**Kick-off: six-axis industrial robot arm, 200 kg**

Line integrators who build car-body and machine-loading cells need a floor-mounted arm that moves heavy parts and tools between stations. They buy the arm from us, add their own tools and look after it for years. Plan for 3,000 a year. It is a mid-priced product: cost matters, but downtime matters more.

**Work**
- Payload 200 kg, tool included. Reach 2,655 mm from the upright axis to the wrist centre.
- Load moments at the wrist: 1,333 N m about each of its first two axes, 706 N m about the tool axis.
- A full turn about the base. The tool bends at least 100° either side of straight.
- At least 90°/s on the three main axes and 110°/s on the wrist axes.
- Repeatability ±0.5 mm.
- If power fails, the arm holds its pose with the full load.
- Supply a first handling tool for smooth-faced parts up to 100 kg, lifted from above. It must hold three times the part's weight and keep hold if air or power fails.

**Limits**
- Mass up to 1,500 kg, without cabinet.
- The foot stays within a 700 mm square. Connection equipment may reach 520 mm from the centre on one side, mating plugs excluded.
- IP54; indoor use with dust, oil mist and weld spatter.
- Average electrical draw 3 kW.

**Must fit**
- Existing floor plates: eight M20 bolts at (±272, ±222) and (±222, ±272) mm from the centre.
- Tool interface ISO 9409-1-125-6-M10.
- Our existing cabinet: 200 V three-phase servo outputs for six axes, 90 V, 5 V and 24 V DC. Shop air at 6 bar.

**Service**
- Any drive motor can be changed without taking the arm down.

Layout, materials, processes and suppliers are open.

**Design reasoning**

## What 200 kg at full stretch asks

I choose an upper arm of 1,075 mm that leans 76° forward, with its shoulder 312 mm in front of the upright axis. The forearm is 1,280 mm long and sits 225 mm above the elbow axis. Reach is 312 + 1,075 sin 76° + √(1,280² + 225²) = 2,655 mm.

The tool flange is 235 mm beyond the wrist centre. With the forearm level at that lean, the payload alone loads the joints as follows:

- Shoulder (J2): 1,962 N × 2.56 m = 5.0 kN m.
- Elbow (J3): 1,962 N × 1.515 m = 3.0 kN m.

A 30 N m servo through a 217:1 reducer at 80% efficiency gives 5.2 kN m. The payload would use nearly all of that before any link is weighed, so the shoulder needs help.

## Where the weight and the motors go

| Choice | Taken | Rejected, and why |
|---|---|---|
| Shoulder relief | Spring balancer, up to 6.9 kN m | A counterweight 0.8 m behind the axis needs 6,900 / (9.81 × 0.8) = 880 kg, over half the mass limit |
| Elbow drive | Motor on the elbow axis | A motor at the shoulder with a parallel linkage saves 29 kg aloft, but its bars restrict folding |
| Wrist motors | Above the elbow, with shafts through the forearm | Three 12 kg motors moved 1.2 m out to the wrist centre add 36 × 9.81 × 1.2 = 420 N m at J2, which is already over its rated torque; leaving out the shafts gives back only about 200 |
| Base motor | 170 mm off centre | A motor on the axis blocks the cable way |

## Balancer

The rod pulls on a 210 mm crank of the lower arm. The can swings on pins 597 mm behind the shoulder. Leaning either way draws the rod out, by 200 mm at the forward limit.

Three nested springs give 104 N/mm together. From a free length of 590 mm the outer one is squeezed to 473 mm with the arm upright (12 kN) and to 273 mm at the forward limit (33 kN). There the lever is 208 mm: 33 kN × 0.208 m = 6.9 kN m.

The outer spring has 25 mm wire on a 231 mm mean diameter and carries about 16 kN. Its shear stress is 1.15 × 8 × 16,000 × 231 / (π × 25³) = 690 MPa. That is high for a cycling spring, so all three are of 54SiCr6 at 1,700 MPa and shot-peened; presetting isn't in the model yet. Their fatigue life between about 255 MPa upright and 690 MPa has still to be worked out.

## Torque, axis by axis

Rated torque is the motor's continuous torque through its gearing at 80%, or the reducer's rating where that is less.

| Axis | Total ratio | Continuous need, N m | Rated, N m | Speed, °/s |
|---|---|---|---|---|
| J1 | 197 | none from gravity | 3,900 | 105 |
| J2 | 217 | about 5,970 after the balancer | 5,208 | 105 |
| J3 | 217 | about 4,560 | 4,900 | 105 |
| J4 | 154 | 1,333 | 1,400 | 130 |
| J5 | 150 | 1,333 | 1,400 | 130 |
| J6 | 100 | 706 | 750 | 210 |

J2 needs 5,150 N m at the forward limit, but most at about 40° of lean. There the lower arm's share falls from 7,450 to 4,940 N m, and the balancer gives only 19.7 kN × 0.179 m = 3,530: 4,560 + 4,940 − 3,530 = 5,970 N m.

The J2 and J3 needs are estimates with the load at the flange and the forearm level, still to be tested; those of J4 to J6 are the load's alone, without the hand's own weight. The fastest motors are those of J2 and J3: 17.5 rpm × 217 = 3,800 rpm, against 4,000 allowed.

Bought cycloidal reducers carry the joints on their own main bearings; J5 has a ball bearing on its far side as well. Encoders sit on the motors and don't see play in the gears, but play before a reducer is divided by its ratio. A wrist spur mesh with 0.24 mm of play at 28 mm radius gives 0.0086 rad, or 0.00013 rad behind J6's 65:1 reducer.

## A full turn with a solid stop

A fixed stop has width, and would take that width out of the turn. The base therefore carries a stop that swings 22° each way before it lands on a rubber buffer. A dog under the table pushes it over, which leaves J1 its ±180°.

The turret is centred by a 400 mm pilot and clocked by one dowel in a radial slot. Friction carries the torque: 14 M16 × 80 kN × 0.15 × 0.2225 m = 37 kN m, against a drive peak of 9.8.

## Forearm and wrist

The forearm tube is 142 mm outside with a 10 mm wall. Suppose all of J3's 7,840 N m peak came from a force at the flange. The rear end of the plain tube, 1,130 mm from the flange, would then see 5.85 kN m / 128 cm³ = 46 MPa. Sand-cast A356-T6 yields at about 165 MPa, so it carries that peak; fatigue at the tray pads' screw holes is still to be calculated. Aluminium keeps weight off J2 and J3.

Three concentric shafts drive the wrist. The splined front ends of the inner two let it come off as a unit. J4 also turns the trains of J5 and J6, and J5 that of J6; the controller compensates.

A side plate joins the J5 reducer to the tilting housing. Two 16 mm dowels, 86 mm apart, take the peak: 2,800 / 0.086 = 33 kN, or 162 MPa in shear. Their holes are reamed through both pieces together, so that both dowels share the load.

## Pieces, materials and processes

At 3,000 a year, sand casting suits the large hollow links. It asks for draft (mostly 1.5°), machining stock (mostly 3 mm), and openings that carry the cores. Heavy lugs and flanges need risers or chills.

| Pieces | Material | Process |
|---|---|---|
| Base, table, balancer can, front plate | Cast iron | Sand cast, milled |
| Turret, lower arm, rod eye, wrist body, tilting housing, side plate | Ductile iron | Sand cast, milled |
| Elbow housing, forearm, gear cover | Aluminium A356 | Sand cast, milled; housing and forearm to T6 |
| Cable pipe | Cast iron | Cast, turned |
| Gears, pinions, mitre shafts | 16MnCr5 | Turned, teeth cut, case-hardened |
| Drive shafts | C45 | Turned, splines hobbed, journals ground |
| Balancer pins | 42CrMo4 | Turned, journals hardened and ground |
| Balancer springs | Spring steel 54SiCr6 | Hot-coiled, shot-peened |
| Tool flange, adapter ring | C45 | Turned, drilled |
| Hood, covers, clamps, connector panel | DC01 sheet | Laser-cut, folded where needed |
| Tray, tool plates | 6061-T6 | Laser-cut, drilled |

Motors, reducers, bearings, seals, buffers and connectors are bought.

## Cables and air

Seven cables and an air hose rise through the 90 mm bore of the J1 pipe. They fill 18% of it, which leaves room for a slack bow that twists. J1 and J2 have their own leads. The rest run in a 50 mm sleeve up the lower arm, with free loops at the shoulder and elbow. A battery on the connector panel keeps the encoder counts.

## First tool

Jaws would need a different shape for each part, so I use one 230 mm suction cup. At 0.8 bar of vacuum it holds 0.0415 m² × 80,000 Pa = 3.3 kN. A non-return valve keeps the vacuum if air or power fails, and a vacuum switch must close before the robot lifts.

## Assembly and service

1. Base, cable pipe, J1 reducer, stop and table; then turret, J1 motor, J2 reducer with its motor, and lower arm.
2. The balancer is closed with two M10 jack bolts behind its spring disc. They come out only after the three pins are in, and must go back before a pin is drawn.
3. Elbow with its reducer and motor, forearm with its shafts, the three wrist motors, then the bench-built wrist with shimmed mitre gears.
4. Covers and tool.

Each motor draws off along its own axis once its covers are removed and the link is propped, because its brake leaves with it. At J2 the prop must also hold against the balancer, which can swing the arm up.

## Check against the brief

| Target | Verdict |
|---|---|
| 200 kg at the flange | **Missed at J2 for continuous holding:** about 5,970 N m against 5,208 rated, with the forearm level; it needs the stronger drive given in the row on wrist moments. J3 is within rated torque by estimate, to be tested. At full reach the forearm dips 10° and the payload's lever grows by 20 mm, or 40 N m, plus the links' share |
| Reach 2,655 mm | Met |
| Wrist moments 1,333 / 706 N m | At the wrist, within the rated 1,400 and 750 N m, but the hand's own weight takes part of the 67 N m to spare at J4 and J5; to be worked out and tested. **Missed upstream for continuous holding:** with the forearm level, J2 and J3 each need about 870 N m more, which is over rated but under peak. Before release the two need motors and reducers rated above 5,970 + 870 = 6,840 and 4,560 + 870 = 5,430 N m, with the extra at full reach on top; their weight, the balancer and the cabinet's current must then be worked out again |
| Full turn; bend 100° | Met: ±180° and ±125°; down to 113° with the first tool turned off square |
| 90 and 110°/s | 105 and at least 130°/s; at full load about a seventh slower, which leaves no margin; to be checked on the motors' torque curves and tested |
| ±0.5 mm | To be tested |
| Holds on power loss | Met by calculation: the brakes of J2 and J3 each give 45 × 217 = 9.8 kN m against about 6.8 and 5.4, those of J4 and J5 at least 16 × 150 = 2.4 against 1.3, and J6's 1.6 against 0.7 |
| 100 kg part, held three times over | Met for a straight lift, 3.3 against 2.9 kN; holding time after air loss to be tested. A swung part also pulls sideways, hardest when a power failure drops the brakes in mid-swing. With this tool the controller therefore limits speed, acceleration and tilt, and cycles get slower; before the tool's release the values have still to be worked out and tested on oily parts, power failure included |
| 1,500 kg | Met: 1,275 kg specified, to be weighed |
| Foot and connections | Met: 620 mm square; 458 mm to the battery box |
| IP54; 3 kW average | To be tested, with oil mist and weld spatter on the rubber harness sleeve |
| Floor bolts, tool interface, cabinet and air | Met with the present motors; whether the existing cabinet can feed the stronger ones for J2 and J3 is still to be checked |
| Motor change in place | Met |
| Years of service | Not shown: the life of reducers, bearings, gears and moving cables needs a calculation for a typical cycle, then a test |
| Cost | Not costed; due before release |

**Missed at the J1 stop:** it does not absorb a full-speed runaway; if the controller's limits and the brakes fail, the arm can hit someone. Nor is it shown to hold the drive's peak torque: that puts 9,800 / 0.27 = 36 kN on the dog, and friction under its two M12 screws holds about 2 × 70 × 0.15 = 21 kN, so the dog needs a key or dowels. The payload alone, 2.89 m out at 105°/s, moves at 5.3 m/s and brings ½ × 200 × 5.3² = 2.8 kJ; the links and the drive add to that. Before release the stop must be made to take a full-speed, full-load hit unaided, without loss of the full turn, and be tested. The whole energy, the travel to absorb it and the strength of dog, stop, pin and base have still to be worked out.

Neither of these changes to the arm is in the model yet: it still has the present J2 and J3 motors and reducers and the present J1 stop.

Trade-offs I accept:

- The first tool's hose allows only a quarter turn of J4 with half a turn of J6.
- The tilting housing and side plate are replaced as a pair.

design.py (build123d, millimetres) builds the pieces and their assembly, and ends with product, the parts list, where each made piece names the folder of its shop programs. Its other words: bodies: what moves as one, the first standing still; joins: how the copies of a body hold; joints: a tree, each at 0 in the pose drawn; stops: copies that meet at the end of a range; loops: pins that close a linkage; couples: gears, screws, belts and cables; followers: pushed along until they touch; springs: their two ends; cables: drawn only; order: each copy with the way it comes from, and how far; show: about six seconds of the product at work; stands: false if it is held, hung or bolted down; mounted: what a wall, door or bench holds; pushed: stays until it is moved on; yearly: how many are made in a year; spec: the ratings, loads, sizes and flows of such a product; drives: what moves each axis; tools: tool points with their payload; tolerances: datums, sizes and fits that matter, by piece. Part 1 of 5:

FILE: design.py
"""Six-axis industrial robot arm, 200 kg payload, 2655 mm reach, with spring balancer, motor hood and suction tool."""

import functools
from contextlib import contextmanager
from math import acos, asin, atan2, cos, degrees, hypot, pi, radians, sin, sqrt, tan

from build123d import *


# ---------------------------------------------------------------- axes and pose
J2_OUT, J2_UP, ARM, OFFSET, FORE, FLANGE = 312, 670, 1075, 225, 1280, 235
PAYLOAD = 200
SWING, LEAN, PITCH, TILT = 90, 28, 15, -105  # base against turret, lower arm back, forearm above level, hand against forearm
LIMITS = {"J1": (-180, 180), "J2": (-76, 60), "J3": (-79, 170), "J4": (-360, 360), "J5": (-125, 125), "J6": (-360, 360)}  # J3 against the lower arm; with J2 it covers -155 to 230 against the level

# ---------------------------------------------------------------- shop sizes
DRAFT, STOCK, LEAD = 1.5, 3, 0.6
SLOPE = tan(radians(DRAFT))
TIGHT, PRESS, PILOT_PLAY = 0.012, 0.03, 0.3  # interference of bearing seats and of pressed pins and bushes; play of the pilots between castings
HUB_FIT, SLIP, FLOAT = 0.02, 0.02, 0.1  # interference of a hub on its ground journal; play of a sliding seat; end play of a pair of bearings
SPIGOT_PLAY = 0.06  # of the h7 spigot of a main reducer or the turret in its H7 seat
THREAD_PITCH = {3: 0.5, 4: 0.7, 5: 0.8, 6: 1, 8: 1.25, 10: 1.5, 12: 1.75, 16: 2, 20: 2.5, 24: 3}
GREASE_THREAD, GREASE_PITCH = 10, 1  # M10 x 1, in which the taper threads of DIN 71412 nipples and DIN 906 plugs seat
CLEAR = {3: 3.4, 4: 4.5, 5: 5.5, 6: 6.6, 8: 9, 10: 11, 12: 13.5, 16: 17.5, 20: 24}
HEAD = {3: (5.5, 2.5), 4: (7, 3), 5: (8.5, 4), 6: (10, 5), 8: (13, 6), 10: (16, 8), 12: (18, 10), 16: (24, 14), 20: (30, 17)}  # ISO 4762: head, key
BEARINGS = {"6804": (20, 32, 7), "6904": (20, 37, 9), "6004": (20, 42, 12), "6007": (35, 62, 14), "6912": (60, 85, 13), "6004NR": (20, 42, 12), "6010": (50, 80, 16), "6824": (120, 150, 16)}
SNAP_RING = (46.3, 2.1, 3.2)  # of a 6004NR: diameter, and its two sides from the bearing's face
# circlips by the size of their seat: standard, thickness, radial width, groove diameter; the groove is 0.1 wider
CIRCLIPS = {20: ("DIN 471", 1.2, 2.6, 19), 50: ("DIN 471", 2, 5.1, 47), 37: ("DIN 472", 1.5, 3.6, 39.5), 42: ("DIN 472", 1.75, 4.1, 44.5), 58: ("SB", 1.5, 2.3, 59.2), 62: ("DIN 472", 2, 5.5, 65)}
CORD, GROOVE = 3, (4, 2.3)  # face seals: squeezed 23%, in a groove filled to 77%
BEND_K = 0.38

# ---------------------------------------------------------------- base and J1
BASE_HALF, FOOT, BASE_TOP, BASE_SEAT, BOX_OUT, BOX_HALF = 310, 35, 205, 160, 410, 190
FOOT_HOLES = [(sx * a, sy * b) for sx in (1, -1) for sy in (1, -1) for a, b in ((272, 222), (222, 272))]
TABLE_R, TABLE_LOW, TABLE_TOP, J1_PILOT, J1_CIRCLE = 288, 255, 285, 400, 222.5
J1_CASE_ANGLES = [7.5 + 15 * k for k in range(24)]
J1_CARRIER_R, J1_CARRIER_ANGLES = 150, [g + a for g in (60, 180, 300) for a in (-21, -7, 7, 21)]
TURRET_ANGLES, TURRET_DOWEL = [15, 30, 45, 120, 210, 225, 240, 255, 270, 285, 300, 315, 330, 345], 180
DOWEL_SLOT = (12, 10 + SLIP)  # in the turret, along the radius: the pilot centres the turret, and the dowel only clocks it
TURRET_PILOT = 14  # enters the table before the centre gear's upper bearing enters the turret
PIPE, PIPE_SCREW_R, PIPE_TOP = 100, 62, 380  # it stands above the deck, so that nothing drains into it
BULKHEAD = (285, 297)  # shuts the connector box off from the cable room
EYEBOLT_AT, TRANSPORT_HOLES = 265, [(sx * 125, z) for sx in (1, -1) for z in (55, 120)]
RIM_R, DOG_ANGLES, J1_ZERO = 268, [187.5 - 15 * k for k in range(6)], -25  # the dog takes the first two holes; the others serve a narrower range
# the swing stop gives way to the dog each way, so that J1 has its whole turn
STOP_PIVOT, STOP_UP, STOP_T, STOP_SWING, STOP_HUB, STOP_PIN = 370, 218, 20, 22, 34, 36
STOP_PLAY = 1.5  # under the pin's head, for plate as rolled to EN 10029
STOP_NOSE, STOP_NOSE_R, STOP_BUFFER_AT, STOP_BLOCK, STOP_FOOT = 100, 13, 70, (58, 90, 56), 198  # the buffers stand beside the nose, on blocks of the base
DOG_OUT, DOG, DOG_FOOT, DOG_TOOTH = 267, (38, 96, 36), 15, 20
MODULE, BACKLASH = 2, 0.12  # the teeth are cut and case-hardened, but their flanks aren't ground or lapped
SPLINE_MODULE, SPLINE_PLAY, SPLINE_LEAD, RUN_OUT = 1, 0.03, 2.5, 11  # side-fit involute splines, their lead-in, and the neck behind them for the hob
ZERO_PIN = 6  # at zero a pin enters two holes in line at each of J1 to J3, and a two-pin gauge two holes side by side at each of J4 to J6
J1_TEETH, J1_MOTOR_ANGLE, J1_MOTOR_UP, CENTRE_GEAR_UP, CENTRE_SCREW_R = (26, 144), 80, 465, 306, 78
J1_SUPPORT = 78  # from the motor's flange to the bearing that carries its long pinion

# ---------------------------------------------------------------- turret, J2, J3
DECK, PLATE_TOP, RING_R, DRUM_R, DRUM_NEAR, DRUM_FAR = 365, 390, 240, 215, -75, 160
J2_FACE, J3_FACE = -100, -140  # where the lower arm lies on the carriers
# cycloidal reducers: diameters, then depths behind the output face; screws as (size, circle radius, angles)
RV = {
    "J2": dict(carrier=290, lip=322, flange=370, spigot=328, front=36, seat=74, back=118, motor=189, case=(12, 172.5, [7.5 + 15 * k for k in range(24)]), groups=(60, 180, 300),
               outer=(12, 128, [-33, -22, -11, 0, 11, 22, 33]), inner=(16, 98, [-9, 9]), grip=65),
    "J3": dict(carrier=254, lip=282, flange=325, spigot=284, front=20, seat=48, back=106, motor=177, case=(12, 152, [11.25 + 22.5 * k for k in range(16)]), groups=(30, 150, 270),
               outer=(10, 113, [-31.25, -18.75, -6.25, 6.25, 18.75, 31.25]), inner=(16, 87, [-10, 10]), grip=68),
}
RV_LIP, ARM_SEAT = 8, 4  # behind the output face: the case's lip, and the arm's machined face
# servo motors: flange, pilot, screw, circle radius, flange thickness, body, cap, shaft and its length, key, end screw, power plug with its thread and diameter
SERVO = {
    "large": dict(side=174, pilot=114.3, screw=12, circle=100, flange=18, body=240, cap=45, shaft=32, nose=42, key=(10, 3, 22), end=8, plug=("Main power plug", 40, 50)),
    "small": dict(side=130, pilot=110, screw=8, circle=72.5, flange=14, body=155, cap=35, shaft=24, nose=32, key=(8, 3, 12), end=6, plug=("Power plug", 28, 34)),
}
SHAFT_SHOULDER = 7
STOP_R, BUFFER, BUFFER_Y, LUG_ANGLES = 265, 14, -44, (106, 143)
OVERRUN, J2_ZERO, J3_ZERO = 1.5, 111, (-45, -226)  # degrees from a limit of J3 to its buffer; places of the zero holes

# ---------------------------------------------------------------- lower arm and balancer
HUB_R, HEAD_R, ARM_PARTING, ARM_SIDE, HEAD_SIDE, ARM_WALL = 205, 158, -165, -300, -232, 11
CHANNEL_X, CHANNEL_FLOOR, HARNESS = -90, -245, 50
COVER_Z, COVER_HALF, COVER_HOLES = 462, (84, 140), [(sx * 68, sz * 112) for sx in (1, -1) for sz in (1, -1)]
CLAMPS, CLAMP_HOLES = [(ARM_SIDE + 2, 222), (-270, 792)], [(sx * 58, 0) for sx in (1, -1)]
CLAMP_T, CLAMP_HIGH, CLAMP_GAP = 3, 28, 45  # the padded sleeve is squeezed by a tenth
CRANK, PIVOT_X, PIVOT_Z, BALANCER_Y = 210, 285, 660, -185
CAN_R, CAN_BORE, CAN_FRONT, CAN_REAR, CAN_BOSS, PIVOT_FACE = 143, 132, -295, 209, 152, 196
CAN_PILOT, CAN_SCREWS = 270, (156, [45 + 90 * k + a for k in range(4) for a in (-9, 9)])
ROD, ROD_REACH, EYE_NECK, SPRING_SEAT, PIN, PIN_CAP, PIN_SCREW_R, ROD_PIN_FACE = 40, 548, 70, -312, 40, 80, 32.5, -272
ROD_THREAD, SPRING_FREE = 30, 590  # the three springs give 104 N/mm: 12 kN with the arm upright, 33 kN at 76 degrees forward
GUIDE_END, GUIDE_LONG, GUIDE_FEED = 72, 77, (37, 30)  # the bush in the front plate, and the radius and depth of its grease way
SPRINGS = {"outer": dict(wire=25, outer=256, coils=6.4, step=0), "middle": dict(wire=20, outer=198, coils=8.5, step=4), "inner": dict(wire=15, outer=148, coils=11.5, step=8)}  # shot-peened
SPRING_GRADE = "54SiCr6 to EN 10089, hardened and tempered to 1700 MPa"

# ---------------------------------------------------------------- elbow and forearm
GEARBOX_REAR, GEARBOX_FRONT, GEARBOX_NEAR, GEARBOX_FAR, GEARBOX_TOP, ELBOW_R, ELBOW_PARTING = -135, -275, -120, 192, 358, 185, -70
ROOT_R, ROOT_THICK, ROOT_PILOT, ROOT_SCREWS, ROOT_DOWEL = 120, 22, 180, (105, [15 + 30 * k for k in range(12)]), 90
KEEPERS = (47, (90, 210, 330))  # screws whose washers hold the root bearing in
TUBE_R, TIP_X, TIP_R, TIP_SCREWS = 71, -975, 108, (98, [15 + 30 * k for k in range(12)])
PAD_X, PAD_UP, PAD_HOLE = (-490, -710), 92, 24
# wrist drives: teeth of pinion and wheel, the motor's angle about J4, where the pinion's teeth begin and end
TRAINS = {"J4": ((49, 87), 32, 88, 110), "J5": ((51, 82), -26.5, 50, 72), "J6": ((26, 40), -101, 25, 46)}  # the J4 pinion passes the smaller J5 wheel on its way in
# drive shafts: journal, bore, rear end from J3, front end from the wrist centre, rear key (width, height, length, seat depth), bar
SHAFTS = {"J4": (50, 40, -247, 346, (8, 5, 20, 3), 56), "J5": (35, 25, -204, 191, (8, 5, 20, 3), 36), "J6": (20, 0, -161, 175, (5, 5, 14, 3), 21)}
SPLINES = {"J4": (50, 27), "J5": (34, 29), "J6": (17, 14)}  # teeth and length at the front ends; the long one at J5 enters before that at J6
SEAL_LAND = (55, 16)  # of the J4 shaft, hardened and ground
KEY_IN = 3  # from a shaft's end to its key

# ---------------------------------------------------------------- wrist
NECK_R, NECK_FLANGE, NECK_FACE, COLLAR_R, J4_OUTPUT = 54, 200, 218, 92, 243
NECK_SCREWS, NECK_DOWEL, ADAPTER_SCREWS = (82, [11.25 + 22.5 * k for k in range(16)]), 0, (58, [30 * k for k in range(12)])
CHEEK, J5_OUTPUT, SIDE_PLATE, CASE_IN, CASE_OUT, COVER_OUT = 50, 108, (106, 134), -58, -97, -106
J5_BOLTS = [(r, g + a) for g in (60, 180, 300) for r, a in ((60, -19), (60, 0), (60, 19), (40, 0))]
PLATE_X, PLATE_SCREWS, PLATE_DOWELS, PLATE_JACKS, PLATE_DOWEL = -138, (-64, -23, 0, 23, 64), [(-132, -43), (-132, 43)], [(-145, -50), (-145, 50)], (16, 50)
HAND_FACE, J6_OUTPUT, SPUR_TEETH, SPUR_IN, SPUR_WIDE = -155, -207, 28, -74, 14
SPUR_STEP = MODULE * SPUR_TEETH
J6_SCREWS, TOOL_SCREWS = (84, [q + s * a for q in (0, 180) for s in (1, -1) for a in (40, 58)]), (49, [15 + 30 * k for k in range(12)])
GEAR_COVER_HOLES = [(x, s * z) for s in (1, -1) for x, z in ((38, 26), (-24, 46), (-84, 49), (-126, 45))]
MITRES = {"large": (3.5, 20, 28, 42), "small": (3, 16, 17, 29)}  # module, teeth, front and back face from the apex
MESH_SHIM = 1  # behind each mitre shaft's gear, chosen in steps of 0.05 to set the mesh
CROSS_BEARINGS, SLEEVE, SLEEVE_STEP, NOSE = (30, 72), 58, 64, 60  # outer faces of a cross shaft's two bearings, from the apex
CROSS_SEAT = (CROSS_BEARINGS[0] + SNAP_RING[2], CROSS_BEARINGS[1] - SNAP_RING[2] - FLOAT)
SUPPORT_AT, NOSE_SEAL = 55.5, (NOSE, BEARINGS["6912"][1], 8)  # the support bearing on the nose, from the apex, and the lip seal that lies against it
SEAL_COLLAR, NOSE_RECESS = (96, 47), (101, 46)  # the tilting housing's collar round both, and its room in the wrist body: diameter, face from the apex
GEAR_SPACER = (26, 20.1, CROSS_BEARINGS[1] - CROSS_BEARINGS[0] - 2 * BEARINGS["6004NR"][2])
ISO_CIRCLE, ISO_SPIGOT, ISO_RECESS = 62.5, 160, 80  # ISO 9409-1-125-6-M10

# ---------------------------------------------------------------- hood, panel, tool
HOOD_T, HOOD_TOP, HOOD_FRONT, HOOD_RIDGE, HOOD_REAR, HOOD_KNEE, HOOD_LOW = 2.5, 362, -102, 58, 191, 47, -130
HOOD_NEAR, HOOD_FAR, HOOD_FLARE, HOOD_FAR_LOW = -80, 340, 31, 130
HOOD_EAR, HOOD_PILLARS, PILLAR, HOOD_STAY = (104, 183), [(-164, 335), (-164, 225)], (24, 12, 24), [(-66, -88), (-66, -114)]  # pillar: across flats, stud and its length
ROOF_X, ROOF_LOW, ROOF_TOP, ROOF_OUT, ROOF_HOLES = (-50, 230), 716, 762, 228, (-30, 170)  # cover over the J1 motor
GUARD_T = 4
PANEL, PANEL_UP, AIR_AT, EARTH_AT = (350, 170, 4), 104, (52, 40), (52, -40)
PANEL_HOLES = [(x, s * 78) for x in (-160, 0, 160) for s in (1, -1)]
SOCKETS = {"Power socket": ((-130, -82, -34), 112, 130), "Panel socket": ((14,), 86, 103)}  # size 24B and 16B housings: places, cut-out, pitch of the screws
SOCKET_X = [x for places, _, _ in SOCKETS.values() for x in places]
SOCKET_HOLES = {name: [(sx * 16, sy * pitch / 2) for sx in (1, -1) for sy in (1, -1)] for name, (_, _, pitch) in SOCKETS.items()}
# lines through J1: diameter, place on the panel, in the cable entry and in the pipe
LINES = {"J3 and J4": (18, (SOCKET_X[0], 0), (-44, 8), (22, -18)), "J5 and J6": (16, (SOCKET_X[1], -16), (-26, -9), (2, -26)), "J1 power": (14, (SOCKET_X[2], -16), (-8, 8), (26, 8)), "J2 power": (14, (SOCKET_X[2], 10), (10, 8), (-6, 10)),
         "signals": (16, (SOCKET_X[3], -20), (20, -9), (-18, -16)), "J1 encoder": (8, (SOCKET_X[3], 12), (44, 8), (14, 30)), "J2 encoder": (8, (SOCKET_X[3], -2), (30, 8), (0, 28)), "air": (10, AIR_AT, (46, -9), (-32, -2))}
ENTRY_WINDOW, ENTRY_HOLES = (112, 36), [(sx * 67, sy * 16) for sx in (1, -1) for sy in (1, -1)]
# rubber-lined cleats: where each line lies in them, and its diameter
CLEATS = {name: {line: (x, LINES[line][0]) for line, x in lines.items()} for name, lines in (("Deck cleat", {"air": -33, "signals": -14, "J5 and J6": 7, "J3 and J4": 29}), ("Wall cleat", {"J2 power": -26, "J2 encoder": -8, "J1 encoder": 8, "J1 power": 26}))}
CLEATS["Tool cleat"] = {"hose": (-10, 14), "switch": (12, 6)}
CLEAT, CLEAT_UP, CLEAT_HOLES = (88, 24, 42), 27, [(54, 0), (-54, 0)]
BATTERY_X, BATTERY_HOLES, BATTERY_LEAD = 110, [(0, 52), (0, -52)], -58
BOARD, BOARD_PLUGS, BOARD_HOLES = (90, 60, 1.6), 32, [(sx * 40, sy * 25) for sx in (1, -1) for sy in (1, -1)]
GUARD_X, GUARD_Y, GUARD_Z, GUARD_HOLES = -148, -354, 432, (-27, 27)
TRAY_X, TRAY_T = (-800, -328), 15
BOXES = {"sensor": ((-660, 0), 232, 100, 86, [(-126, 0), (126, 30)]), "valve": ((-437, 85), 170, 270, 116, [(-95, -115), (95, -85)])}  # middle, sizes, screws
BOX_HOLES = [(x + u, y + v) for (x, y), *_, ears in BOXES.values() for u, v in ears]
TOOL_HALF, TOOL_T, POST_AT, POST_GAP = 135, 15, 115, 70

# ---------------------------------------------------------------- face seals: the O-ring's bore, and the centres that its groove runs round
FACE_SEALS = {"pipe": (106, []), "J1 carrier": (335, []), "table": (410, []), "root": (186, []), "neck": (88, []), "J5 carrier": (20, []), "gear cover": (144, [(0, 0), (-2 * SPUR_STEP, 0)])}
CRANK_R = {joint: round(0.27 * rv["carrier"]) for joint, rv in RV.items()}

X, Y, Z = Vector(1, 0, 0), Vector(0, 1, 0), Vector(0, 0, 1)
HERE, FLIP = Location(), Rot(180, 0, 0)


# ================================================================ places
def at(point, up):
    """A place at point whose z looks along up."""
    return Location(Plane(point, x_dir=Y if abs(up.X) > 0.9 else X, z_dir=up))


def up(z):
    return Pos(0, 0, z)


def polar(r, angle):
    return r * cos(radians(angle)), r * sin(radians(angle))


def circle_of(place, r, angles):
    return [place * Pos(*polar(r, a)) for a in angles]


def grid_of(place, points):
    return [place * Pos(*p) for p in points]


def way_of(place):
    return (place * up(1)).position - place.position


def leaning(place, pull):
    """The same place on a wall that has the mould's draft."""
    return Location(Plane(place.position, z_dir=way_of(place) + pull * SLOPE))


def carrier_holes(joint, which, place):
    _, r, angles = RV[joint][which]
    return circle_of(place, r, [g + a for g in RV[joint]["groups"] for a in angles])


def motor_holes(size, place):
    return circle_of(place, SERVO[size]["circle"], (45, 135, 225, 315))


def cap_holes(place):
    return circle_of(place, PIN_SCREW_R, (45, 135, 225, 315))


# the carriers' seals pass outside the three cranks and inside the three groups of bolts
FACE_SEALS.update({joint: (bore, [polar(CRANK_R[joint], g + 60) for g in RV[joint]["groups"]]) for joint, bore in (("J2", 198), ("J3", 183))})

# the links' frames
BASE = Rot(0, 0, SWING)
LOWER = Pos(-J2_OUT, 0, J2_UP) * Rot(0, LEAN, 0)
ELBOW = LOWER * up(ARM) * Rot(0, PITCH - LEAN, 0)
WRIST = ELBOW * Pos(-FORE, 0, OFFSET)
HAND = WRIST * Rot(0, TILT, 0)
ROD_PIN = (LOWER * Pos(CRANK, BALANCER_Y, 0)).position
ROD_OUT = hypot(PIVOT_X - ROD_PIN.X, PIVOT_Z - ROD_PIN.Z)
CAN_TILT = -degrees(atan2(PIVOT_Z - ROD_PIN.Z, PIVOT_X - ROD_PIN.X))
CAN = Pos(PIVOT_X, BALANCER_Y, PIVOT_Z) * Rot(0, CAN_TILT, 0)
SPRING_ROOM = ROD_REACH - ROD_OUT - SPRING_SEAT

# seats, each in the frame of its link
PANEL_SEAT = at((BOX_OUT, 0, PANEL_UP), X)
BATTERY = Pos(BATTERY_X, 0) * Rot(0, 0, 90)
ENTRY_SEAT = at((BULKHEAD[1], -44, 96), X)
STOP_SEAT = Pos(STOP_PIVOT, 0, STOP_UP)
J1_BUFFERS = [leaning(STOP_SEAT * Rot(0, 0, -s * STOP_SWING) * at((-STOP_BUFFER_AT, s * (STOP_NOSE_R + BUFFER), STOP_T / 2), Y * -s), Z) for s in (1, -1)]
DOG_SEAT = Rot(0, 0, sum(DOG_ANGLES[:2]) / 2) * Pos(DOG_OUT, 0, TABLE_LOW) * FLIP
DOG_SCREWS = circle_of(up(TABLE_LOW + 20), RIM_R, DOG_ANGLES[:2])
CLEAT_SEATS = {"Deck cleat": Pos(-34, -168, DECK), "Wall cleat": at((0, 8, 575), Y), "Tool cleat": Pos(112, 36, TOOL_T) * Rot(0, 0, 90)}
J1_MOTOR = Pos(*polar(MODULE * sum(J1_TEETH) / 2, J1_MOTOR_ANGLE), J1_MOTOR_UP)
J2_SEAT = at((-J2_OUT, J2_FACE, J2_UP), -Y)
PIVOTS = [at((PIVOT_X, BALANCER_Y + s * PIVOT_FACE, PIVOT_Z), Y * s) for s in (-1, 1)]
BUFFERS = [at((-J2_OUT, BUFFER_Y, J2_UP), -Y) * Rot(0, 0, a + s) * Pos(STOP_R, s * BUFFER, 0) * Rot(90 * s, 0, 0) for a, s in ((LUG_ANGLES[0] - LIMITS["J2"][1], -1), (LUG_ANGLES[1] - LIMITS["J2"][0], 1))]
GUARD_SEAT = at((GUARD_X, GUARD_Y, GUARD_Z), -Y)
ROOF_SEAT = at((0, 6, ROOF_LOW), Y) * Rot(0, 0, -90)
ROOF_SCREWS = [(16, x) for x in ROOF_HOLES]
LOW_JUNCTION = Pos(-120, -268, DECK - 2)
HUB_SEAT, HEAD_SEAT = at((0, J2_FACE, 0), -Y), at((0, J3_FACE, ARM), -Y)
ROD_PIN_SEAT = at((CRANK, ROD_PIN_FACE, 0), -Y)
COVER_SEAT = at((CHANNEL_X, ARM_SIDE, COVER_Z), -Y)
CLAMP_SEATS = [at((CHANNEL_X, y, z), -Y) for y, z in CLAMPS]
J3_SEAT = at((0, J3_FACE, 0), -Y)
HIGH_JUNCTION = at((-156, GEARBOX_NEAR + 1, 272), -Y)
ELBOW_CLAMP = at((-246, GEARBOX_NEAR + 1, 262), -Y) * Rot(0, 0, 90)
JUNCTION_HOLES, JUNCTION_LUG = [(0, 36), (0, -36)], Pos(-28, 40) * Rot(0, 0, -20)
TOOL_SOCKET, TOOL_SOCKET_HOLES = at((GEARBOX_FRONT + 8, 42, -35), -X), [(sx * 24, sy * 38) for sx in (1, -1) for sy in (1, -1)]


def along_forearm(x):
    """A place on J4 in the elbow's frame, looking toward the wrist."""
    return at((x, 0, OFFSET), -X)


def wrist_motor(joint):
    teeth, angle, _, _ = TRAINS[joint]
    return along_forearm(GEARBOX_REAR) * Pos(*polar(MODULE * sum(teeth) / 2, angle))


J1_PORTS = circle_of(up(DECK), 135, (300, 225))
J1_OUTLET = Rot(0, 0, 120) * at((240, 0, 218), X)
J2_PORTS = circle_of(J2_SEAT * up(17 - RV["J2"]["motor"]) * FLIP, 132, (0, 180))
J3_PORTS = circle_of(J3_SEAT * up(15 - RV["J3"]["motor"]) * FLIP, 116, (0, 90))
ARM_PORTS = [HUB_SEAT * up(78), HEAD_SEAT * up(88)]


# ================================================================ sketches
def belt(wheels):
    """Lines and arcs drawn anticlockwise round circles (x, y, r): r is negative where the outline is hollow, and 0 at a sharp corner."""
    runs = []
    for (x0, y0, r0), (x1, y1, r1) in zip(wheels, wheels[1:] + wheels[:1]):
        a = atan2(y1 - y0, x1 - x0) - asin((r1 - r0) / hypot(x1 - x0, y1 - y0))
        runs.append(((x0 + r0 * sin(a), y0 - r0 * cos(a)), (x1 + r1 * sin(a), y1 - r1 * cos(a)), a))
    edges = []
    for (x, y, r), before, after in zip(wheels, runs[-1:] + runs[:-1], runs):
        if r:
            a = before[2] + ((after[2] - before[2]) % (2 * pi) - (2 * pi if r < 0 else 0)) / 2
            edges.append(Edge.make_three_point_arc(before[1], (x + r * sin(a), y - r * cos(a)), after[0]))
        edges.append(Edge.make_line(after[0], after[1]))
    return Face(Wire(edges))


def outline(points):
    """A face through corners (x, y), or (x, y, fillet radius)."""
    if sum(a[0] * b[1] - a[1] * b[0] for a, b in zip(points, points[1:] + points[:1])) < 0:
        points = points[::-1]
    wheels = []
    for a, p, b in zip(points[-1:] + points[:-1], points, points[1:] + points[:1]):
        if len(p) == 2:
            wheels.append((*p, 0))
            continue
        u, v = ((Vector(*q[:2]) - Vector(*p[:2])).normalized() for q in (a, b))
        centre = Vector(*p[:2]) + (u + v).normalized() * (p[2] / sin(acos(u.dot(v)) / 2))
        wheels.append((centre.X, centre.Y, p[2] if v.cross(u).Z > 0 else -p[2]))
    return belt(wheels)


def corners(x0, x1, y0, y1, r=0):
    return [(x, y, r) if r else (x, y) for x, y in ((x0, y0), (x1, y0), (x1, y1), (x0, y1))]


def oblong(length, width, r):
    if r >= width / 2:
        return belt([(s * (length - width) / 2, 0, width / 2) for s in (1, -1)])
    return outline(corners(-length / 2, length / 2, -width / 2, width / 2, r))


def octagon(flats, diagonal, r=0):
    """A square whose corners are cut back to a width across the diagonal."""
    a, b = flats / 2, diagonal / sqrt(2) - flats / 2
    return outline([(x, y, r) if r else (x, y) for x, y in ((a, -b), (a, b), (b, a), (-b, a), (-a, b), (-a, -b), (-b, -a), (b, -a))])


def hexagon(flats):
    return outline([polar(flats / sqrt(3), 60 * k) for k in range(6)])


def disc(r):
    return Face(Wire([Edge.make_circle(r)]))


def involute(base, r):
    a = acos(min(base / r, 1))
    return tan(a) - a


def flank(module, teeth, backlash, over=1, under=1.25):
    """Radius and half the tooth's angle at the root, where the involute begins, midway and at the tip, for 20 degree teeth."""
    pitch = module * teeth / 2
    base, root, tip = pitch * cos(radians(20)), pitch - under * module, pitch + over * module
    start = max(base, root + 0.25 * module)
    return [(r, (pi * module / 2 - backlash) / (2 * pitch) + involute(base, pitch) - involute(base, r)) for r in (root, start, (start + tip) / 2, tip)]


def gear_outline(teeth, module=MODULE, backlash=BACKLASH, **heights):
    side, edges = flank(module, teeth, backlash, **heights), []
    for k in range(teeth):
        a, b, c = ([polar(r, 360 * n / teeth + s * degrees(half)) for r, half in side] for n, s in ((k, -1), (k, 1), (k + 1, -1)))
        edges += [Edge.make_line(a[0], a[1]), Edge.make_three_point_arc(*a[1:]), Edge.make_line(a[3], b[3]), Edge.make_three_point_arc(*b[:0:-1]), Edge.make_line(b[1], b[0]), Edge.make_line(b[0], c[0])]
    return Face(Wire(edges))


def spline_sizes(joint):
    """Diameters: the shaft's neck, the hub's bore, the shaft's tips, the hub's mouth."""
    pitch = SPLINE_MODULE * SPLINES[joint][0]
    return [pitch + k * SPLINE_MODULE for k in (-3, -1.8, 1.8, 3)]


# ================================================================ features
FEATURES = []


def piece(make):
    """A made piece is built once, and carries the list of its machined features."""

    @functools.cache
    @functools.wraps(make)
    def built(*args):
        FEATURES.append([])
        part = make(*args)
        part.features = FEATURES.pop()
        return part

    return built


def noted(kind, name, places=HERE, **sizes):
    places = places if isinstance(places, list) else [places]
    if FEATURES:
        FEATURES[-1].append(dict(kind=kind, name=name, places=places, **sizes))
    return places


def round_solid(profile):
    return Solid.revolve(Plane.XZ * outline(profile), 360, Axis.Z)


def spun(profile, place=HERE, mode=Mode.ADD):
    """Revolves corners (r, z) about the z of a place."""
    return add(place * round_solid(profile), mode=mode)


def prism(sketch, place, z0, z1, mode=Mode.ADD):
    return extrude(place * up(z0) * sketch, amount=z1 - z0, dir=way_of(place), mode=mode)


def drafted(sketch, place, above, below=0, edge=0, draft=DRAFT):
    """A body that narrows both ways from the mould's parting at place, with rounded far edges."""
    halves = []
    for height, face in ((above, sketch), (below, -sketch)):
        if height:
            half = Solid.extrude_taper(face, face.normal_at() * height, draft)
            far = half.faces().sort_by(Axis((0, 0, 0), face.normal_at()))[-1]
            halves.append(half.fillet(edge, far.edges()) if 0 < edge < height else half)
    return place * (halves[0].fuse(halves[1]) if len(halves) > 1 else halves[0])


def parted(z0, z1, place=HERE):
    """Gives draft to the two ends of a round body that lies in the parting, which is the place's xz."""
    return place * drafted(outline(corners(-300, 300, z0, z1)), Rot(90, 0, 0), 200, 200)


def cut_at(places, tool):
    add([p * tool for p in places], mode=Mode.SUBTRACT)


def bored(name, places, d, depth, cored=0, above=2 * STOCK, lead=0):
    """A round seat, depth deep; the metal above its mouth goes too. cored: the hole that is there already."""
    mouth = [(d / 2, -lead), (d / 2 + lead, 0), (d / 2, 0)] if lead else []
    cut_at(noted("bore", name, places, d=d, depth=depth, cored=cored, above=above, lead=lead), round_solid([(0, -depth), (d / 2, -depth), *(mouth[:2] if not above else mouth), *([(d / 2, above)] if above or not lead else []), (0, above)]))


def faced(name, places, d, cored=0, above=2 * STOCK):
    bored(name, places, d, 0, cored, above)


def seat(name, places, d, depth, cored=0):
    """A fine bore with a lead-in: N6 for a bearing, H7 for a seal, a bush or the h7 spigot of a motor or reducer."""
    bored(name, places, d, depth, cored, 0, LEAD)


def spigot(name, places, d, height, outer):
    """A round pilot that is left standing when the face round it is cut."""
    cut_at(noted("spigot", name, places, d=d, height=height, outer=outer, lead=LEAD), round_solid([(d / 2, 0), (outer / 2, 0), (outer / 2, height), (d / 2 - LEAD, height), (d / 2, height - LEAD)]))


def pocket(name, places, length, width, r, depth=0, above=2 * STOCK):
    cut_at(noted("pocket", name, places, length=length, width=width, r=r, depth=depth, above=above), Solid.extrude(up(-depth) * oblong(length, width, r), Z * (depth + above)))


def seal_path(name):
    """The middle line of a face seal, and the radius of its bends."""
    bore, centres = FACE_SEALS[name]
    r = (bore + CORD) / 2 - sum(hypot(a[0] - b[0], a[1] - b[1]) for a, b in zip(centres, centres[1:] + centres[:1])) / (2 * pi)
    return (lambda grown: belt([(*c, r + grown) for c in centres]) if centres else disc(r + grown)), r


def seal_groove(name, place):
    (path, r), (wide, deep) = seal_path(name), GROOVE
    noted("groove", name + " seal groove", place, centres=FACE_SEALS[name][1], r=r, d=wide, depth=deep)
    prism(Face(path(wide / 2).outer_wire(), [path(-wide / 2).outer_wire()]), place, -deep, 0, Mode.SUBTRACT)


def clip_groove(size, z, way=1):
    """For a circlip that lies against the face at z, on the side toward way."""
    _, thick, _, floor = CIRCLIPS[size]
    z0, z1 = sorted((z, z + way * (thick + 0.1)))
    noted("clip groove", "circlip groove", d=size, floor=floor, z0=z0, z1=z1, way=way)
    spun(corners(*sorted((floor / 2, size / 2 + (0.2 if floor < size else -0.2))), z0, z1), mode=Mode.SUBTRACT)


def milled_clip_groove(size, place):
    """For a circlip that lies on the face at place, in a bore of a casting."""
    _, thick, _, floor = CIRCLIPS[size]
    cut_at(noted("ring groove", "circlip groove", place, d=size, floor=floor, height=thick + 0.1), round_solid(corners(0, floor / 2, 0, thick + 0.1)))


def drill_shape(d, depth, above):
    return [(0, -depth - d / 2 * tan(radians(20))), (d / 2, -depth), (d / 2, above), (0, above)]


def drilled(name, places, d, depth, above=1):
    cut_at(noted("drill", name, places, d=d, depth=depth, above=above), round_solid(drill_shape(d, depth, above)))


def stepped_hole(d, depth, core, deep, above):
    return round_solid(drill_shape(core, deep, -depth)[:3] + [(d / 2, -depth), (d / 2, above), (0, above)])


def tapped(name, places, size, depth, above=1, fine=None):
    """fine: the pitch, where it isn't the coarse one."""
    core, deep = round(size - (fine or THREAD_PITCH[size]) + 0.01, 1), depth + 2 * THREAD_PITCH[size]
    cut_at(noted("tap", name, places, d=size, depth=depth, core=core, deep=deep, above=above, fine=fine), stepped_hole(size, depth, core, deep, above))


def grease_thread(name, places, depth):
    tapped(name, places, GREASE_THREAD, depth, fine=GREASE_PITCH)


def reamed(name, places, d, depth, above=1):
    core = round(d - 0.2, 1)
    cut_at(noted("ream", name, places, d=d, depth=depth, core=core, deep=depth + 1.5, above=above), stepped_hole(d, depth, core, depth + 1.5, above))


def jig_reamed(name, places, d, depth):
    r = d / 2
    cut_at(noted("ream", name, places, d=d, depth=depth, core=round(d - 0.2, 1), jig=True), round_solid([(0, -depth - r * tan(radians(31))), (r, -depth), (r, 2), (0, 2)]))


def zero_hole(joint, place, depth=8):
    """Drilled and reamed in a jig that sits on the joint's seat."""
    jig_reamed(joint + " zero hole", place, ZERO_PIN, depth)


def counterbored(name, places, size, sink, through, above=1):
    drilled(name, places, CLEAR[size], through + 1, above)
    bored(name + " counterbores", places, HEAD[size][0] + 1.5, sink, CLEAR[size], above)


def turned(outside, inside=()):
    """A turned body about z. outside, inside: steps (diameter, from, to) in rising z; every edge that stands out has a lead-in."""

    def side(steps, sign, ends):
        points = []
        for k, (d, z0, z1) in enumerate(steps):
            for z, other, way in ((z0, steps[k - 1][0] if k else ends[0], 1), (z1, steps[k + 1][0] if k + 1 < len(steps) else ends[1], -1)):
                proud = (sign > 0 or d > 12) and sign * (d - other) > 5 * LEAD and z1 - z0 > 2.5 * LEAD
                points += [(d / 2 - sign * LEAD, z), (d / 2, z + way * LEAD)][::way] if proud else [(d / 2, z)]
        return points

    inside = list(inside) or [(0, outside[0][1], outside[-1][2])]
    outer, inner = side(outside, 1, (inside[0][0], inside[-1][0])), side(inside, -1, (outside[0][0], outside[-1][0]))
    profiled(outer, inner)


def profiled(outer, inner):
    noted("turn", "profile", outer=outer, inner=inner)
    spun(outer + inner[::-1])


def toothed(teeth, z0, z1, module=MODULE, backlash=BACKLASH):
    noted("hob", "teeth", teeth=teeth, z0=z0, z1=z1, module=module, backlash=backlash)
    prism(Face(Wire([Edge.make_circle(module * (teeth / 2 + 2))]), [gear_outline(teeth, module, backlash).outer_wire()]), HERE, z0, z1, Mode.SUBTRACT)


def necked(name, d, floor, z0, z1, way=1):
    """A wide groove, which is turned from the end toward way."""
    noted("neck", name, d=d, floor=floor, z0=z0, z1=z1, way=way)
    spun(corners(*sorted((floor / 2, d / 2 + (0.2 if floor < d else -0.2))), z0, z1), mode=Mode.SUBTRACT)


def spline_tip(joint, z):
    """The turned outline of a splined end at z."""
    r = spline_sizes(joint)[2] / 2
    return [(r, z - SPLINE_LEAD), (r - SPLINE_LEAD, z)]


def splined(joint, z0, z1):
    neck, _, tips, _ = spline_sizes(joint)
    necked("neck for the hob", tips, neck, z0 - RUN_OUT, z0)
    toothed(SPLINES[joint][0], z0, z1, SPLINE_MODULE, SPLINE_PLAY)


def splined_hub(joint, z0, z1):
    section = gear_outline(SPLINES[joint][0], SPLINE_MODULE, 0, over=1.1, under=1)
    noted("spline", "spline", section=section, z0=z0, z1=z1)
    prism(section, HERE, z0, z1, Mode.SUBTRACT)


def keyway(d, key, z0, z1):
    """DIN 6885 hub keyway, toward +x."""
    reach = d / 2 + key[1] - key[3] + 0.3
    noted("broach", "keyway", w=key[0], reach=reach, z0=z0, z1=z1)
    prism(outline(corners(0, reach, -key[0] / 2, key[0] / 2)), HERE, z0, z1, Mode.SUBTRACT)


def key_place(d, z):
    """On a shaft along z, looking toward +x, with x along the shaft."""
    return Location(Plane((d / 2, 0, z), x_dir=Z, z_dir=X))


def key_seat(d, z, key):
    pocket("key seat", key_place(d, z), key[2], key[0], key[0] / 2, key[3], 0.5)


def mitre_point(size, height, across=0, scale=1):
    """A point of a mitre gear's back cone, height above the pitch cone; the apex is the origin, and scale draws it toward the apex."""
    module, teeth, _, _ = MITRES[size]
    return Vector(module * teeth / 2 + height / sqrt(2), across, module * teeth / 2 - height / sqrt(2)) * scale


def mitre_flank(size):
    """One side of the gap that lies toward +x, at the heel: root, start of the involute, midway, tip."""
    module, teeth, _, _ = MITRES[size]
    virtual = teeth * sqrt(2)
    return [mitre_point(size, r * cos(pi / virtual - half) - module * virtual / 2, r * sin(pi / virtual - half)) for r, half in flank(module, virtual, 2 * BACKLASH)]


def mitre_rim(size):
    """The blank's outline (r, z) over the tip cone and the back cone."""
    module, teeth, front, back = MITRES[size]
    heel = mitre_point(size, module)
    return [(heel.X * front / heel.Z, front), (heel.X, heel.Z), (module * teeth - back, back)]


def mitre_teeth(size):
    module, teeth, _, _ = MITRES[size]
    left = mitre_flank(size)
    left.append(left[3] + (left[3] - left[2]) * 0.4)
    right = [Vector(p.X, -p.Y, p.Z) for p in left]

    def section(f):
        a, b = ([p * f for p in points] for points in (left, right))
        line, arc = Edge.make_line, Edge.make_three_point_arc
        return Wire([line(b[0], a[0]), line(a[0], a[1]), arc(*a[1:4]), line(a[3], a[4]), line(a[4], b[4]), line(b[4], b[3]), arc(b[3], b[2], b[1]), line(b[1], b[0])])

    cut_at(noted("mitre", "mitre teeth", [Rot(0, 0, 360 * k / teeth) for k in range(teeth)], size=size), Solid.make_loft([section(0.45), section(1.2)], ruled=True))


def unfolded(t, legs, angles):
    """Where the bends lie in the flat, and its length. legs: between the sharp corners of the underside; the inner radius is t."""
    marks, x = [], 0
    for leg, angle in zip(legs, angles):
        back, half = (2 * t if angle > 0 else t) * tan(radians(abs(angle)) / 2), radians(abs(angle)) * t * (1 + BEND_K) / 2
        marks.append((x + leg - back + half, angle))
        x = marks[-1][0] + half - back
    return marks, x + legs[-1]


def sheet(t, rim, holes=(), windows=(), bends=()):
    """A blank with its rim, round holes (x, y, d) and windows, folded along lines (x, angle)."""
    flat = Face((rim if isinstance(rim, Face) else outline(rim)).outer_wire(), [(Pos(x, y) * disc(d / 2)).outer_wire() for x, y, d in holes] + [outline(w).outer_wire() for w in windows])
    noted("sheet", "blank", t=t, flat=flat, bends=bends)
    place, x0 = HERE, -2000
    for x, angle in [*bends, (2000, 0)]:
        half = radians(abs(angle)) * t * (1 + BEND_K) / 2
        for leg in (flat & outline(corners(x0, x - half, -2000, 2000))).faces():
            prism(leg, place, 0, t)
        if angle:
            span = (flat & outline(corners(x - half, x + half, -2000, 2000))).faces()[0].bounding_box()
            hinge = Axis((x - half, 0, 2 * t if angle > 0 else -t), -Y if angle > 0 else Y)
            add(place * Solid.revolve(Plane.YZ.offset(x - half) * outline(corners(span.min.Y, span.max.Y, 0, t)), abs(angle), hinge))
            place, x0 = place * Pos(hinge.position) * Rot(0, -angle, 0) * Pos(-hinge.position) * Pos(-2 * half, 0, 0), x + half


# ================================================================ base, table, turret
def side(y):
    """The place of sketches in x and z, looking toward -y."""
    return at((0, y, 0), -Y)


def end(x):
    """The place of sketches in y and z, looking toward +x."""
    return at((x, 0, 0), X)


@functools.cache
def base_room():
    with BuildPart() as room:
        spun([(0, -30), (270, -30), (267, 156, 12), (238, 180, 6), (222, 180, 6), (220, 144, 6), (178, 144, 6), (174, 120, 6), (126, 120, 6), (120, 144, 6), (PIPE / 2 - STOCK, 144), (PIPE / 2 - STOCK - 1, 190), (0, 190)])
        for turn in (0, 90):
            prism(oblong(570, 306, 12) - disc(180), Rot(0, 0, turn), -30, 140)
        for x0, x1 in ((230, BULKHEAD[0]), (BULKHEAD[1], BOX_OUT - 14)):
            prism(outline(corners(x0, x1, 15 - BOX_HALF, BOX_HALF - 15, 12)), HERE, 14, 184)
        prism(oblong(*ENTRY_WINDOW, 4), ENTRY_SEAT, -20, 5)
        prism(oblong(334, 140, 6), PANEL_SEAT, -20, 10)
    return room.part


@functools.cache
def base_skin():
    floor = up(-STOCK)
    with BuildPart() as base:
        add(drafted(octagon(2 * BASE_HALF, 810, 15), floor, FOOT + STOCK + 2, edge=5))
        spun([(0, -STOCK), (290, -STOCK), (285, 168, 15), (246, BASE_TOP - 8, 10), (244, BASE_TOP, 3), (208, BASE_TOP, 3), (205, BASE_SEAT + STOCK), (0, BASE_SEAT + STOCK)])
        for turn in (0, 90):
            lobes = drafted(oblong(2 * BASE_HALF - 8, 336, 24), floor * Rot(0, 0, turn), 178)
            add(lobes.chamfer(13, None, lobes.faces().sort_by(Axis.Z)[-1].edges()) - up(100) * round_solid(corners(0, 230, 0, 100)))
        add(drafted(outline(corners(214, BOX_OUT + 5.5, -BOX_HALF, BOX_HALF, 14)), floor, 203, edge=6, draft=1.1))  # connector box
        pivot, (wide, long, high) = Pos(STOP_PIVOT, 0, STOP_FOOT), STOP_BLOCK
        face = STOP_NOSE_R + BUFFER - (STOP_UP + STOP_T / 2 - STOP_FOOT) * SLOPE
        for s in (1, -1):
            add(drafted(oblong(wide, long, 5), pivot * Rot(0, 0, -s * STOP_SWING) * Pos(-STOP_BUFFER_AT, s * (face + long / 2)), high, edge=3))  # blocks and boss of the swing stop
        add(drafted(disc(37), pivot, STOP_UP + STOCK - STOP_FOOT))
        for turn in (90, 180, 270):
            prism(outline([(-27, -10), (27, -10), (24, 55, 6), (-24, 55, 6)]), Rot(0, 0, turn) * end(0), 295, 320, Mode.SUBTRACT)  # locating notches
    return base.part


@functools.cache
def base_casting():
    return base_skin() - base_room()


@piece
def make_base():
    with BuildPart() as base:
        add(base_casting())
        for half, y in (("left", 160), ("right", -160)):
            pocket(f"mounting face, {half} half", Pos(53, y, 0) * FLIP, 750, 330, 10, above=STOCK)
        drilled("floor bolt holes", grid_of(up(FOOT + 2), FOOT_HOLES), CLEAR[20], FOOT + 7)
        faced("floor bolt seats", grid_of(up(FOOT), FOOT_HOLES), 40, CLEAR[20], STOCK)
        faced("reducer seat", up(BASE_SEAT), 372, PIPE - 2 * STOCK, STOCK)
        seat("pipe pilot", up(BASE_SEAT), PIPE, 17, PIPE - 2 * STOCK)
        tapped("reducer bolts", circle_of(up(BASE_SEAT), J1_CARRIER_R, J1_CARRIER_ANGLES), 16, 28)
        tapped("pipe screws", circle_of(up(BASE_SEAT), PIPE_SCREW_R, (0, 90, 180, 270)), 6, 10)
        seal_groove("pipe", up(BASE_SEAT))
        seal_groove("J1 carrier", up(BASE_SEAT))
        pocket("panel face", PANEL_SEAT * Pos(0, -4), 400, 220, 10)
        tapped("panel screws", grid_of(PANEL_SEAT, PANEL_HOLES), 6, 16)
        tapped("cable entry screws", grid_of(ENTRY_SEAT, ENTRY_HOLES), 5, 14)
        faced("stop boss", STOP_SEAT, 92, 0, STOCK)
        seat("stop pin", STOP_SEAT, STOP_PIN, 28)
        tapped("buffer studs", J1_BUFFERS, 10, 24)
        tapped("eyebolt threads", grid_of(up(FOOT + 2), corners(-EYEBOLT_AT, EYEBOLT_AT, -EYEBOLT_AT, EYEBOLT_AT)), 20, FOOT + 7)  # the robot is lifted on four M20 eyebolts
        tapped("transport bracket holes", [at((x, s * (BASE_HALF - 5), z), Y * s) for s in (1, -1) for x, z in TRANSPORT_HOLES], 12, 24)
        zero_hole("J1", Pos(*polar(RIM_R, J1_ZERO), 200))
    return base.part


@functools.cache
def table_casting():
    low, top, bore = TABLE_LOW - STOCK, TABLE_TOP + STOCK, J1_PILOT / 2 - STOCK
    with BuildPart() as table:
        spun([(bore - 1, low), (TABLE_R, low), (TABLE_R - 0.7, 276, 4), (248, 279, 4), (244, top), (bore, top)])
    return table.part


@piece
def make_table():
    top, thick = up(TABLE_TOP), TABLE_TOP - TABLE_LOW
    with BuildPart() as table:
        add(table_casting())
        drilled("rim holes", circle_of(up(278), 268, (75, 105, 195, 255)), 9, 28)
        faced("reducer seat", up(TABLE_LOW) * FLIP, 500, J1_PILOT - 10, STOCK)
        faced("underside", up(TABLE_LOW) * FLIP, 2 * TABLE_R + 10, 498, STOCK)
        faced("turret seat", top, 496, J1_PILOT - 10, STOCK)
        seat("pilot bore", top, J1_PILOT, thick + 0.5, J1_PILOT - 10)
        seal_groove("table", top)
        counterbored("case screws", circle_of(top, J1_CIRCLE, J1_CASE_ANGLES), 12, 13, thick)
        tapped("turret bolts", circle_of(top, J1_CIRCLE, TURRET_ANGLES), 16, thick + 4)
        reamed("dowel", circle_of(top, J1_CIRCLE, [TURRET_DOWEL]), 10, 12)
        drilled("dog holes", circle_of(up(278), RIM_R, DOG_ANGLES), CLEAR[12], 28)
        faced("dog screw seats", DOG_SCREWS, 21, CLEAR[12], 4)
        zero_hole("J1", Pos(*polar(RIM_R, J1_ZERO), 278), 25)
    return table.part


@piece
def make_stop_dog():
    """Hangs under the table; its tooth meets the swing stop."""
    wide, long, high = DOG
    with BuildPart() as dog:
        prism(oblong(wide, long, 0), HERE, 0, high)
        pocket("shoulders", [Pos(0, s * (DOG_TOOTH / 2 + 25), high) for s in (1, -1)], wide + 22, 50, 10, high - DOG_FOOT, 0)
        tapped("screws", [Pos(*tuple((DOG_SEAT.inverse() * p).position)[:2], DOG_FOOT) for p in DOG_SCREWS], 12, DOG_FOOT + 4)
    return dog.part

@piece
def make_swing_stop():
    """The nose points to -x; it lands flat on a buffer, which backs it where the dog presses"""
    neck, blend = -45, 14
    with BuildPart() as stop:
        sheet(STOP_T, belt([(0, 0, STOP_HUB), (neck, STOP_NOSE_R + blend, -blend), (-STOP_NOSE, 0, STOP_NOSE_R), (neck, -STOP_NOSE_R - blend, -blend)]), [(0, 0, STOP_PIN + 4.5)])
    return stop.part


@piece
def make_stop_pin():
    with BuildPart() as pin:
        turned([(STOP_PIN + 2 * PRESS, -27, 0), (STOP_PIN + 4, 0, STOP_T + STOP_PLAY), (50, STOP_T + STOP_PLAY, STOP_T + 7)])
    return pin.part


OUTER_BRACKET = [(-170, 342, 14), (186, 372, 14), (PIVOT_X, PIVOT_Z, 58), (-72, 490, 50), (-165, 440, 10)]
INNER_BRACKET = [(-170, DECK - 10, 0), (205, DECK + 5, 14), (278, 440, 20), (310, 520, -12), (PIVOT_X, PIVOT_Z, 60), (255, 712, 40), (40, 965, -200), (-190, 835, 0)]
DRUM = [(-J2_OUT, J2_UP, DRUM_R), (-388, 382, 12), (-112, 382, 12)]


@functools.cache
def turret_room():
    """The J1 gear chamber, and the hollow under the drum"""
    with BuildPart() as room:
        spun([(0, 240), (186, 240), (186, 296, 5), (205, 302, 5), (205, 350, 8), (92, 350, 6), (88, 331), (55, 331), (55, DECK + 10), (0, DECK + 10)])
        add(Rot(0, 0, 12) * Solid.revolve(Plane.XZ * outline(corners(108, 200, 335, 368, 8)), 172, Axis.Z))
        spun(corners(0, 37, -130, 20), J1_MOTOR)
        prism(belt([(-372, 404, 8), (-126, 404, 8), (-123, 545, 5), (-J2_OUT, J2_UP, -206), (-410, 462, 6)]), side(0), 14 - DRUM_FAR, -DRUM_NEAR - 14)
        prism(outline(corners(-368, -262, -40, 125, 15)), HERE, 240, 400)
    return room.part


@functools.cache
def turret_skin():
    drum, motor = at((-J2_OUT, 0, J2_UP), Y), J2_FACE + RV["J2"]["motor"]
    cheek = side(-352) * Pos(0, 330) * Rot(4, 0, 0)
    with BuildPart() as bracket:
        add(drafted(belt(OUTER_BRACKET), side(-318), 70))
        split(bisect_by=Plane(cheek), keep=Keep.BOTTOM)
        fillet(bracket.faces().sort_by(SortBy.AREA)[-2:].sort_by(Axis.Y)[0].edges(), 7)
        prism(outline([(-339, 800), (-339, 440, 30), (-317, 375), (-317, 800)]), end(-250), 0, 650, Mode.SUBTRACT)
        spun([(0, -30), (52, -30), (48, STOCK, 2), (0, STOCK)], PIVOTS[0])
        add(drafted(oblong(44, 50, 10), cheek * Pos(-80, 92, 1), 0, 4, draft=12), mode=Mode.SUBTRACT)  # shallow recess
        add(drafted(oblong(32, 24, 3), cheek * Pos(-12, 140, -1), 3, draft=12))  # pad for the pattern's number
    with BuildPart() as web:
        prism(outline([(160, DECK - 15), (192, DECK - 5), (322, 618), (296, 618)]), side(-140), 0, 205)
        prism(outline([(-346, 340), (-140, 340), (-140, 450), (-245, 450, 30), (-346, 615)]), end(100), 0, 300, Mode.INTERSECT)
    with BuildPart() as turret:
        spun([(0, TABLE_TOP - TURRET_PILOT), (203, TABLE_TOP - TURRET_PILOT), (203, TABLE_TOP - STOCK), (RING_R, TABLE_TOP - STOCK), (RING_R, DECK), (0, DECK)])
        add(Rot(0, 0, -62) * Solid.revolve(Plane.XZ * outline(corners(207, RING_R - 2, DECK - 4, 440)), 61, Axis.Z))
        add(Rot(0, 0, 1) * Solid.revolve(Plane.XZ * outline(corners(90, RING_R - 2, DECK - 4, PLATE_TOP - 5)), 194, Axis.Z))
        prism(outline([(-176, -330), (172, -330), (172, -120), (-176, -120)]), HERE, DECK - 16, DECK)  # floor under the balancer
        add([bracket.part, web.part])
        add(drafted(outline([(128, -222, 10), (260, -222, 16), (298, 0, 10), (200, 0, 10), (178, -110, 100)]), up(438), 14, 14, 4))  # rear shelf
        add(drafted(belt([(262, 470, 20), (236, 445, 0), (284, 445, 0)]), side(-75), 12, 12, 3))  # lashing lug
        add(drafted(belt(INNER_BRACKET), side(0), 31, 8, 5))
        add(drafted(outline([(104, 410, 15), (215, 410, 15), (262, 470, 15), (268, 580, 15), (212, 620, 40), (212, 728, 15), (-70, 745, 15), (-70, 556, 15), (104, 556, 60)]), side(-32), 0, 21, 6, 3), mode=Mode.SUBTRACT)
        spun([(0, -10), (50, -10), (48, STOCK, 2), (0, STOCK)], PIVOTS[1])
        prism(outline([(-72, DECK), (80, DECK), (80, 530, 60), (-72, 530, 60)]), side(-40), -60, 0, Mode.SUBTRACT)  # cable arch
        add(drafted(belt(DRUM), side(0), -DRUM_NEAR, DRUM_FAR, 5))
        add(drafted(Pos(-J2_OUT, J2_UP + DRUM_R - 4) * oblong(48, 20, 4), side(0), 16, 34, 2))  # eyebolt pad
        add(drafted(outline([(-404, 60, 10), (-404, 172, 20), (-150, 272, 60), (130, 262, 60), (246, 90, 60), (246, 2, 10), (92, 2, 10), (70, 85, 40), (-95, 85, 10), (-110, 60, 10)]), up(PLATE_TOP - 10), 10, 10, 3))
        for x in (-325, -235):
            prism(outline([(150, PLATE_TOP - 2), (198 + (x + 325) / 3, PLATE_TOP - 2), (150, 462)]), end(x), -7, 7)  # ribs
        spun([(0, -90), (70, -90), (70, -74), (62, -68, 6), (62, -28, 6), (72, -20), (0, -20)], J1_MOTOR)
        prism(oblong(184, 184, 16), J1_MOTOR, -22, STOCK)
        for pad, s in zip(BUFFERS, (-1, 1)):
            lug = [(pad * up(-BUFFER_Y * SLOPE) * Pos(*p)).position for p in ((-70, 0, 0), (36, 0, 0), (36, 0, -18), (-70 if s < 0 else -10, 0, -110 if s < 0 else -150), (-100, 0, -100))]
            add(drafted(outline([(p.X, p.Z, 6) for p in lug]), side(0), -DRUM_NEAR - 1, 4, 3))
        for angle in (126, 142, 158, 174):
            prism(oblong(48, 46, 8), Rot(0, 0, angle) * at((RING_R, 0, 328), X), -20, 5, Mode.SUBTRACT)  # pockets under the drum
        spun([(0, -80), (184, -80), (184, -29), (161, -29), (160, motor - 37, 8), (28, motor - 37), (28, motor - 17), (195, motor - 17, 20), (199, DRUM_FAR + 1), (0, DRUM_FAR + 1)], drum, Mode.SUBTRACT)
        add(drafted(oblong(186, 186, 18), drum * up(motor - 19), 19 + STOCK) - drum * round_solid(corners(0, 28, 0, 100)))
        spun(corners(0, 20, -420, 20), PIVOTS[0], Mode.SUBTRACT)
    return turret.part


@functools.cache
def turret_casting():
    return turret_skin() - turret_room()


def motor_seat(size, place, cored, deep=7):
    seat("motor pilot", place, SERVO[size]["pilot"], deep, cored)
    tapped("motor screws", motor_holes(size, place), SERVO[size]["screw"], 1.75 * SERVO[size]["screw"])


def reducer_seat(joint, place, rim):
    """The seats of a reducer's case and of its motor, which lie in line."""
    rv = RV[joint]
    face, motor = place * up(-rv["seat"]), place * up(-rv["motor"]) * FLIP
    faced("case flange seat", face, rv["flange"] + 3, rv["spigot"] - 2 * STOCK, rim)
    seat("case pilot", face, rv["spigot"], rv["back"] - rv["seat"] + 2, rv["spigot"] - 2 * STOCK)
    tapped("case screws", circle_of(face, *rv["case"][1:]), 12, 30)
    pocket("motor face", motor, 196, 196, 20, above=STOCK)
    motor_seat("large", motor, 56)
    seat("seal seat", motor * up(-7), 68, 25, 56)
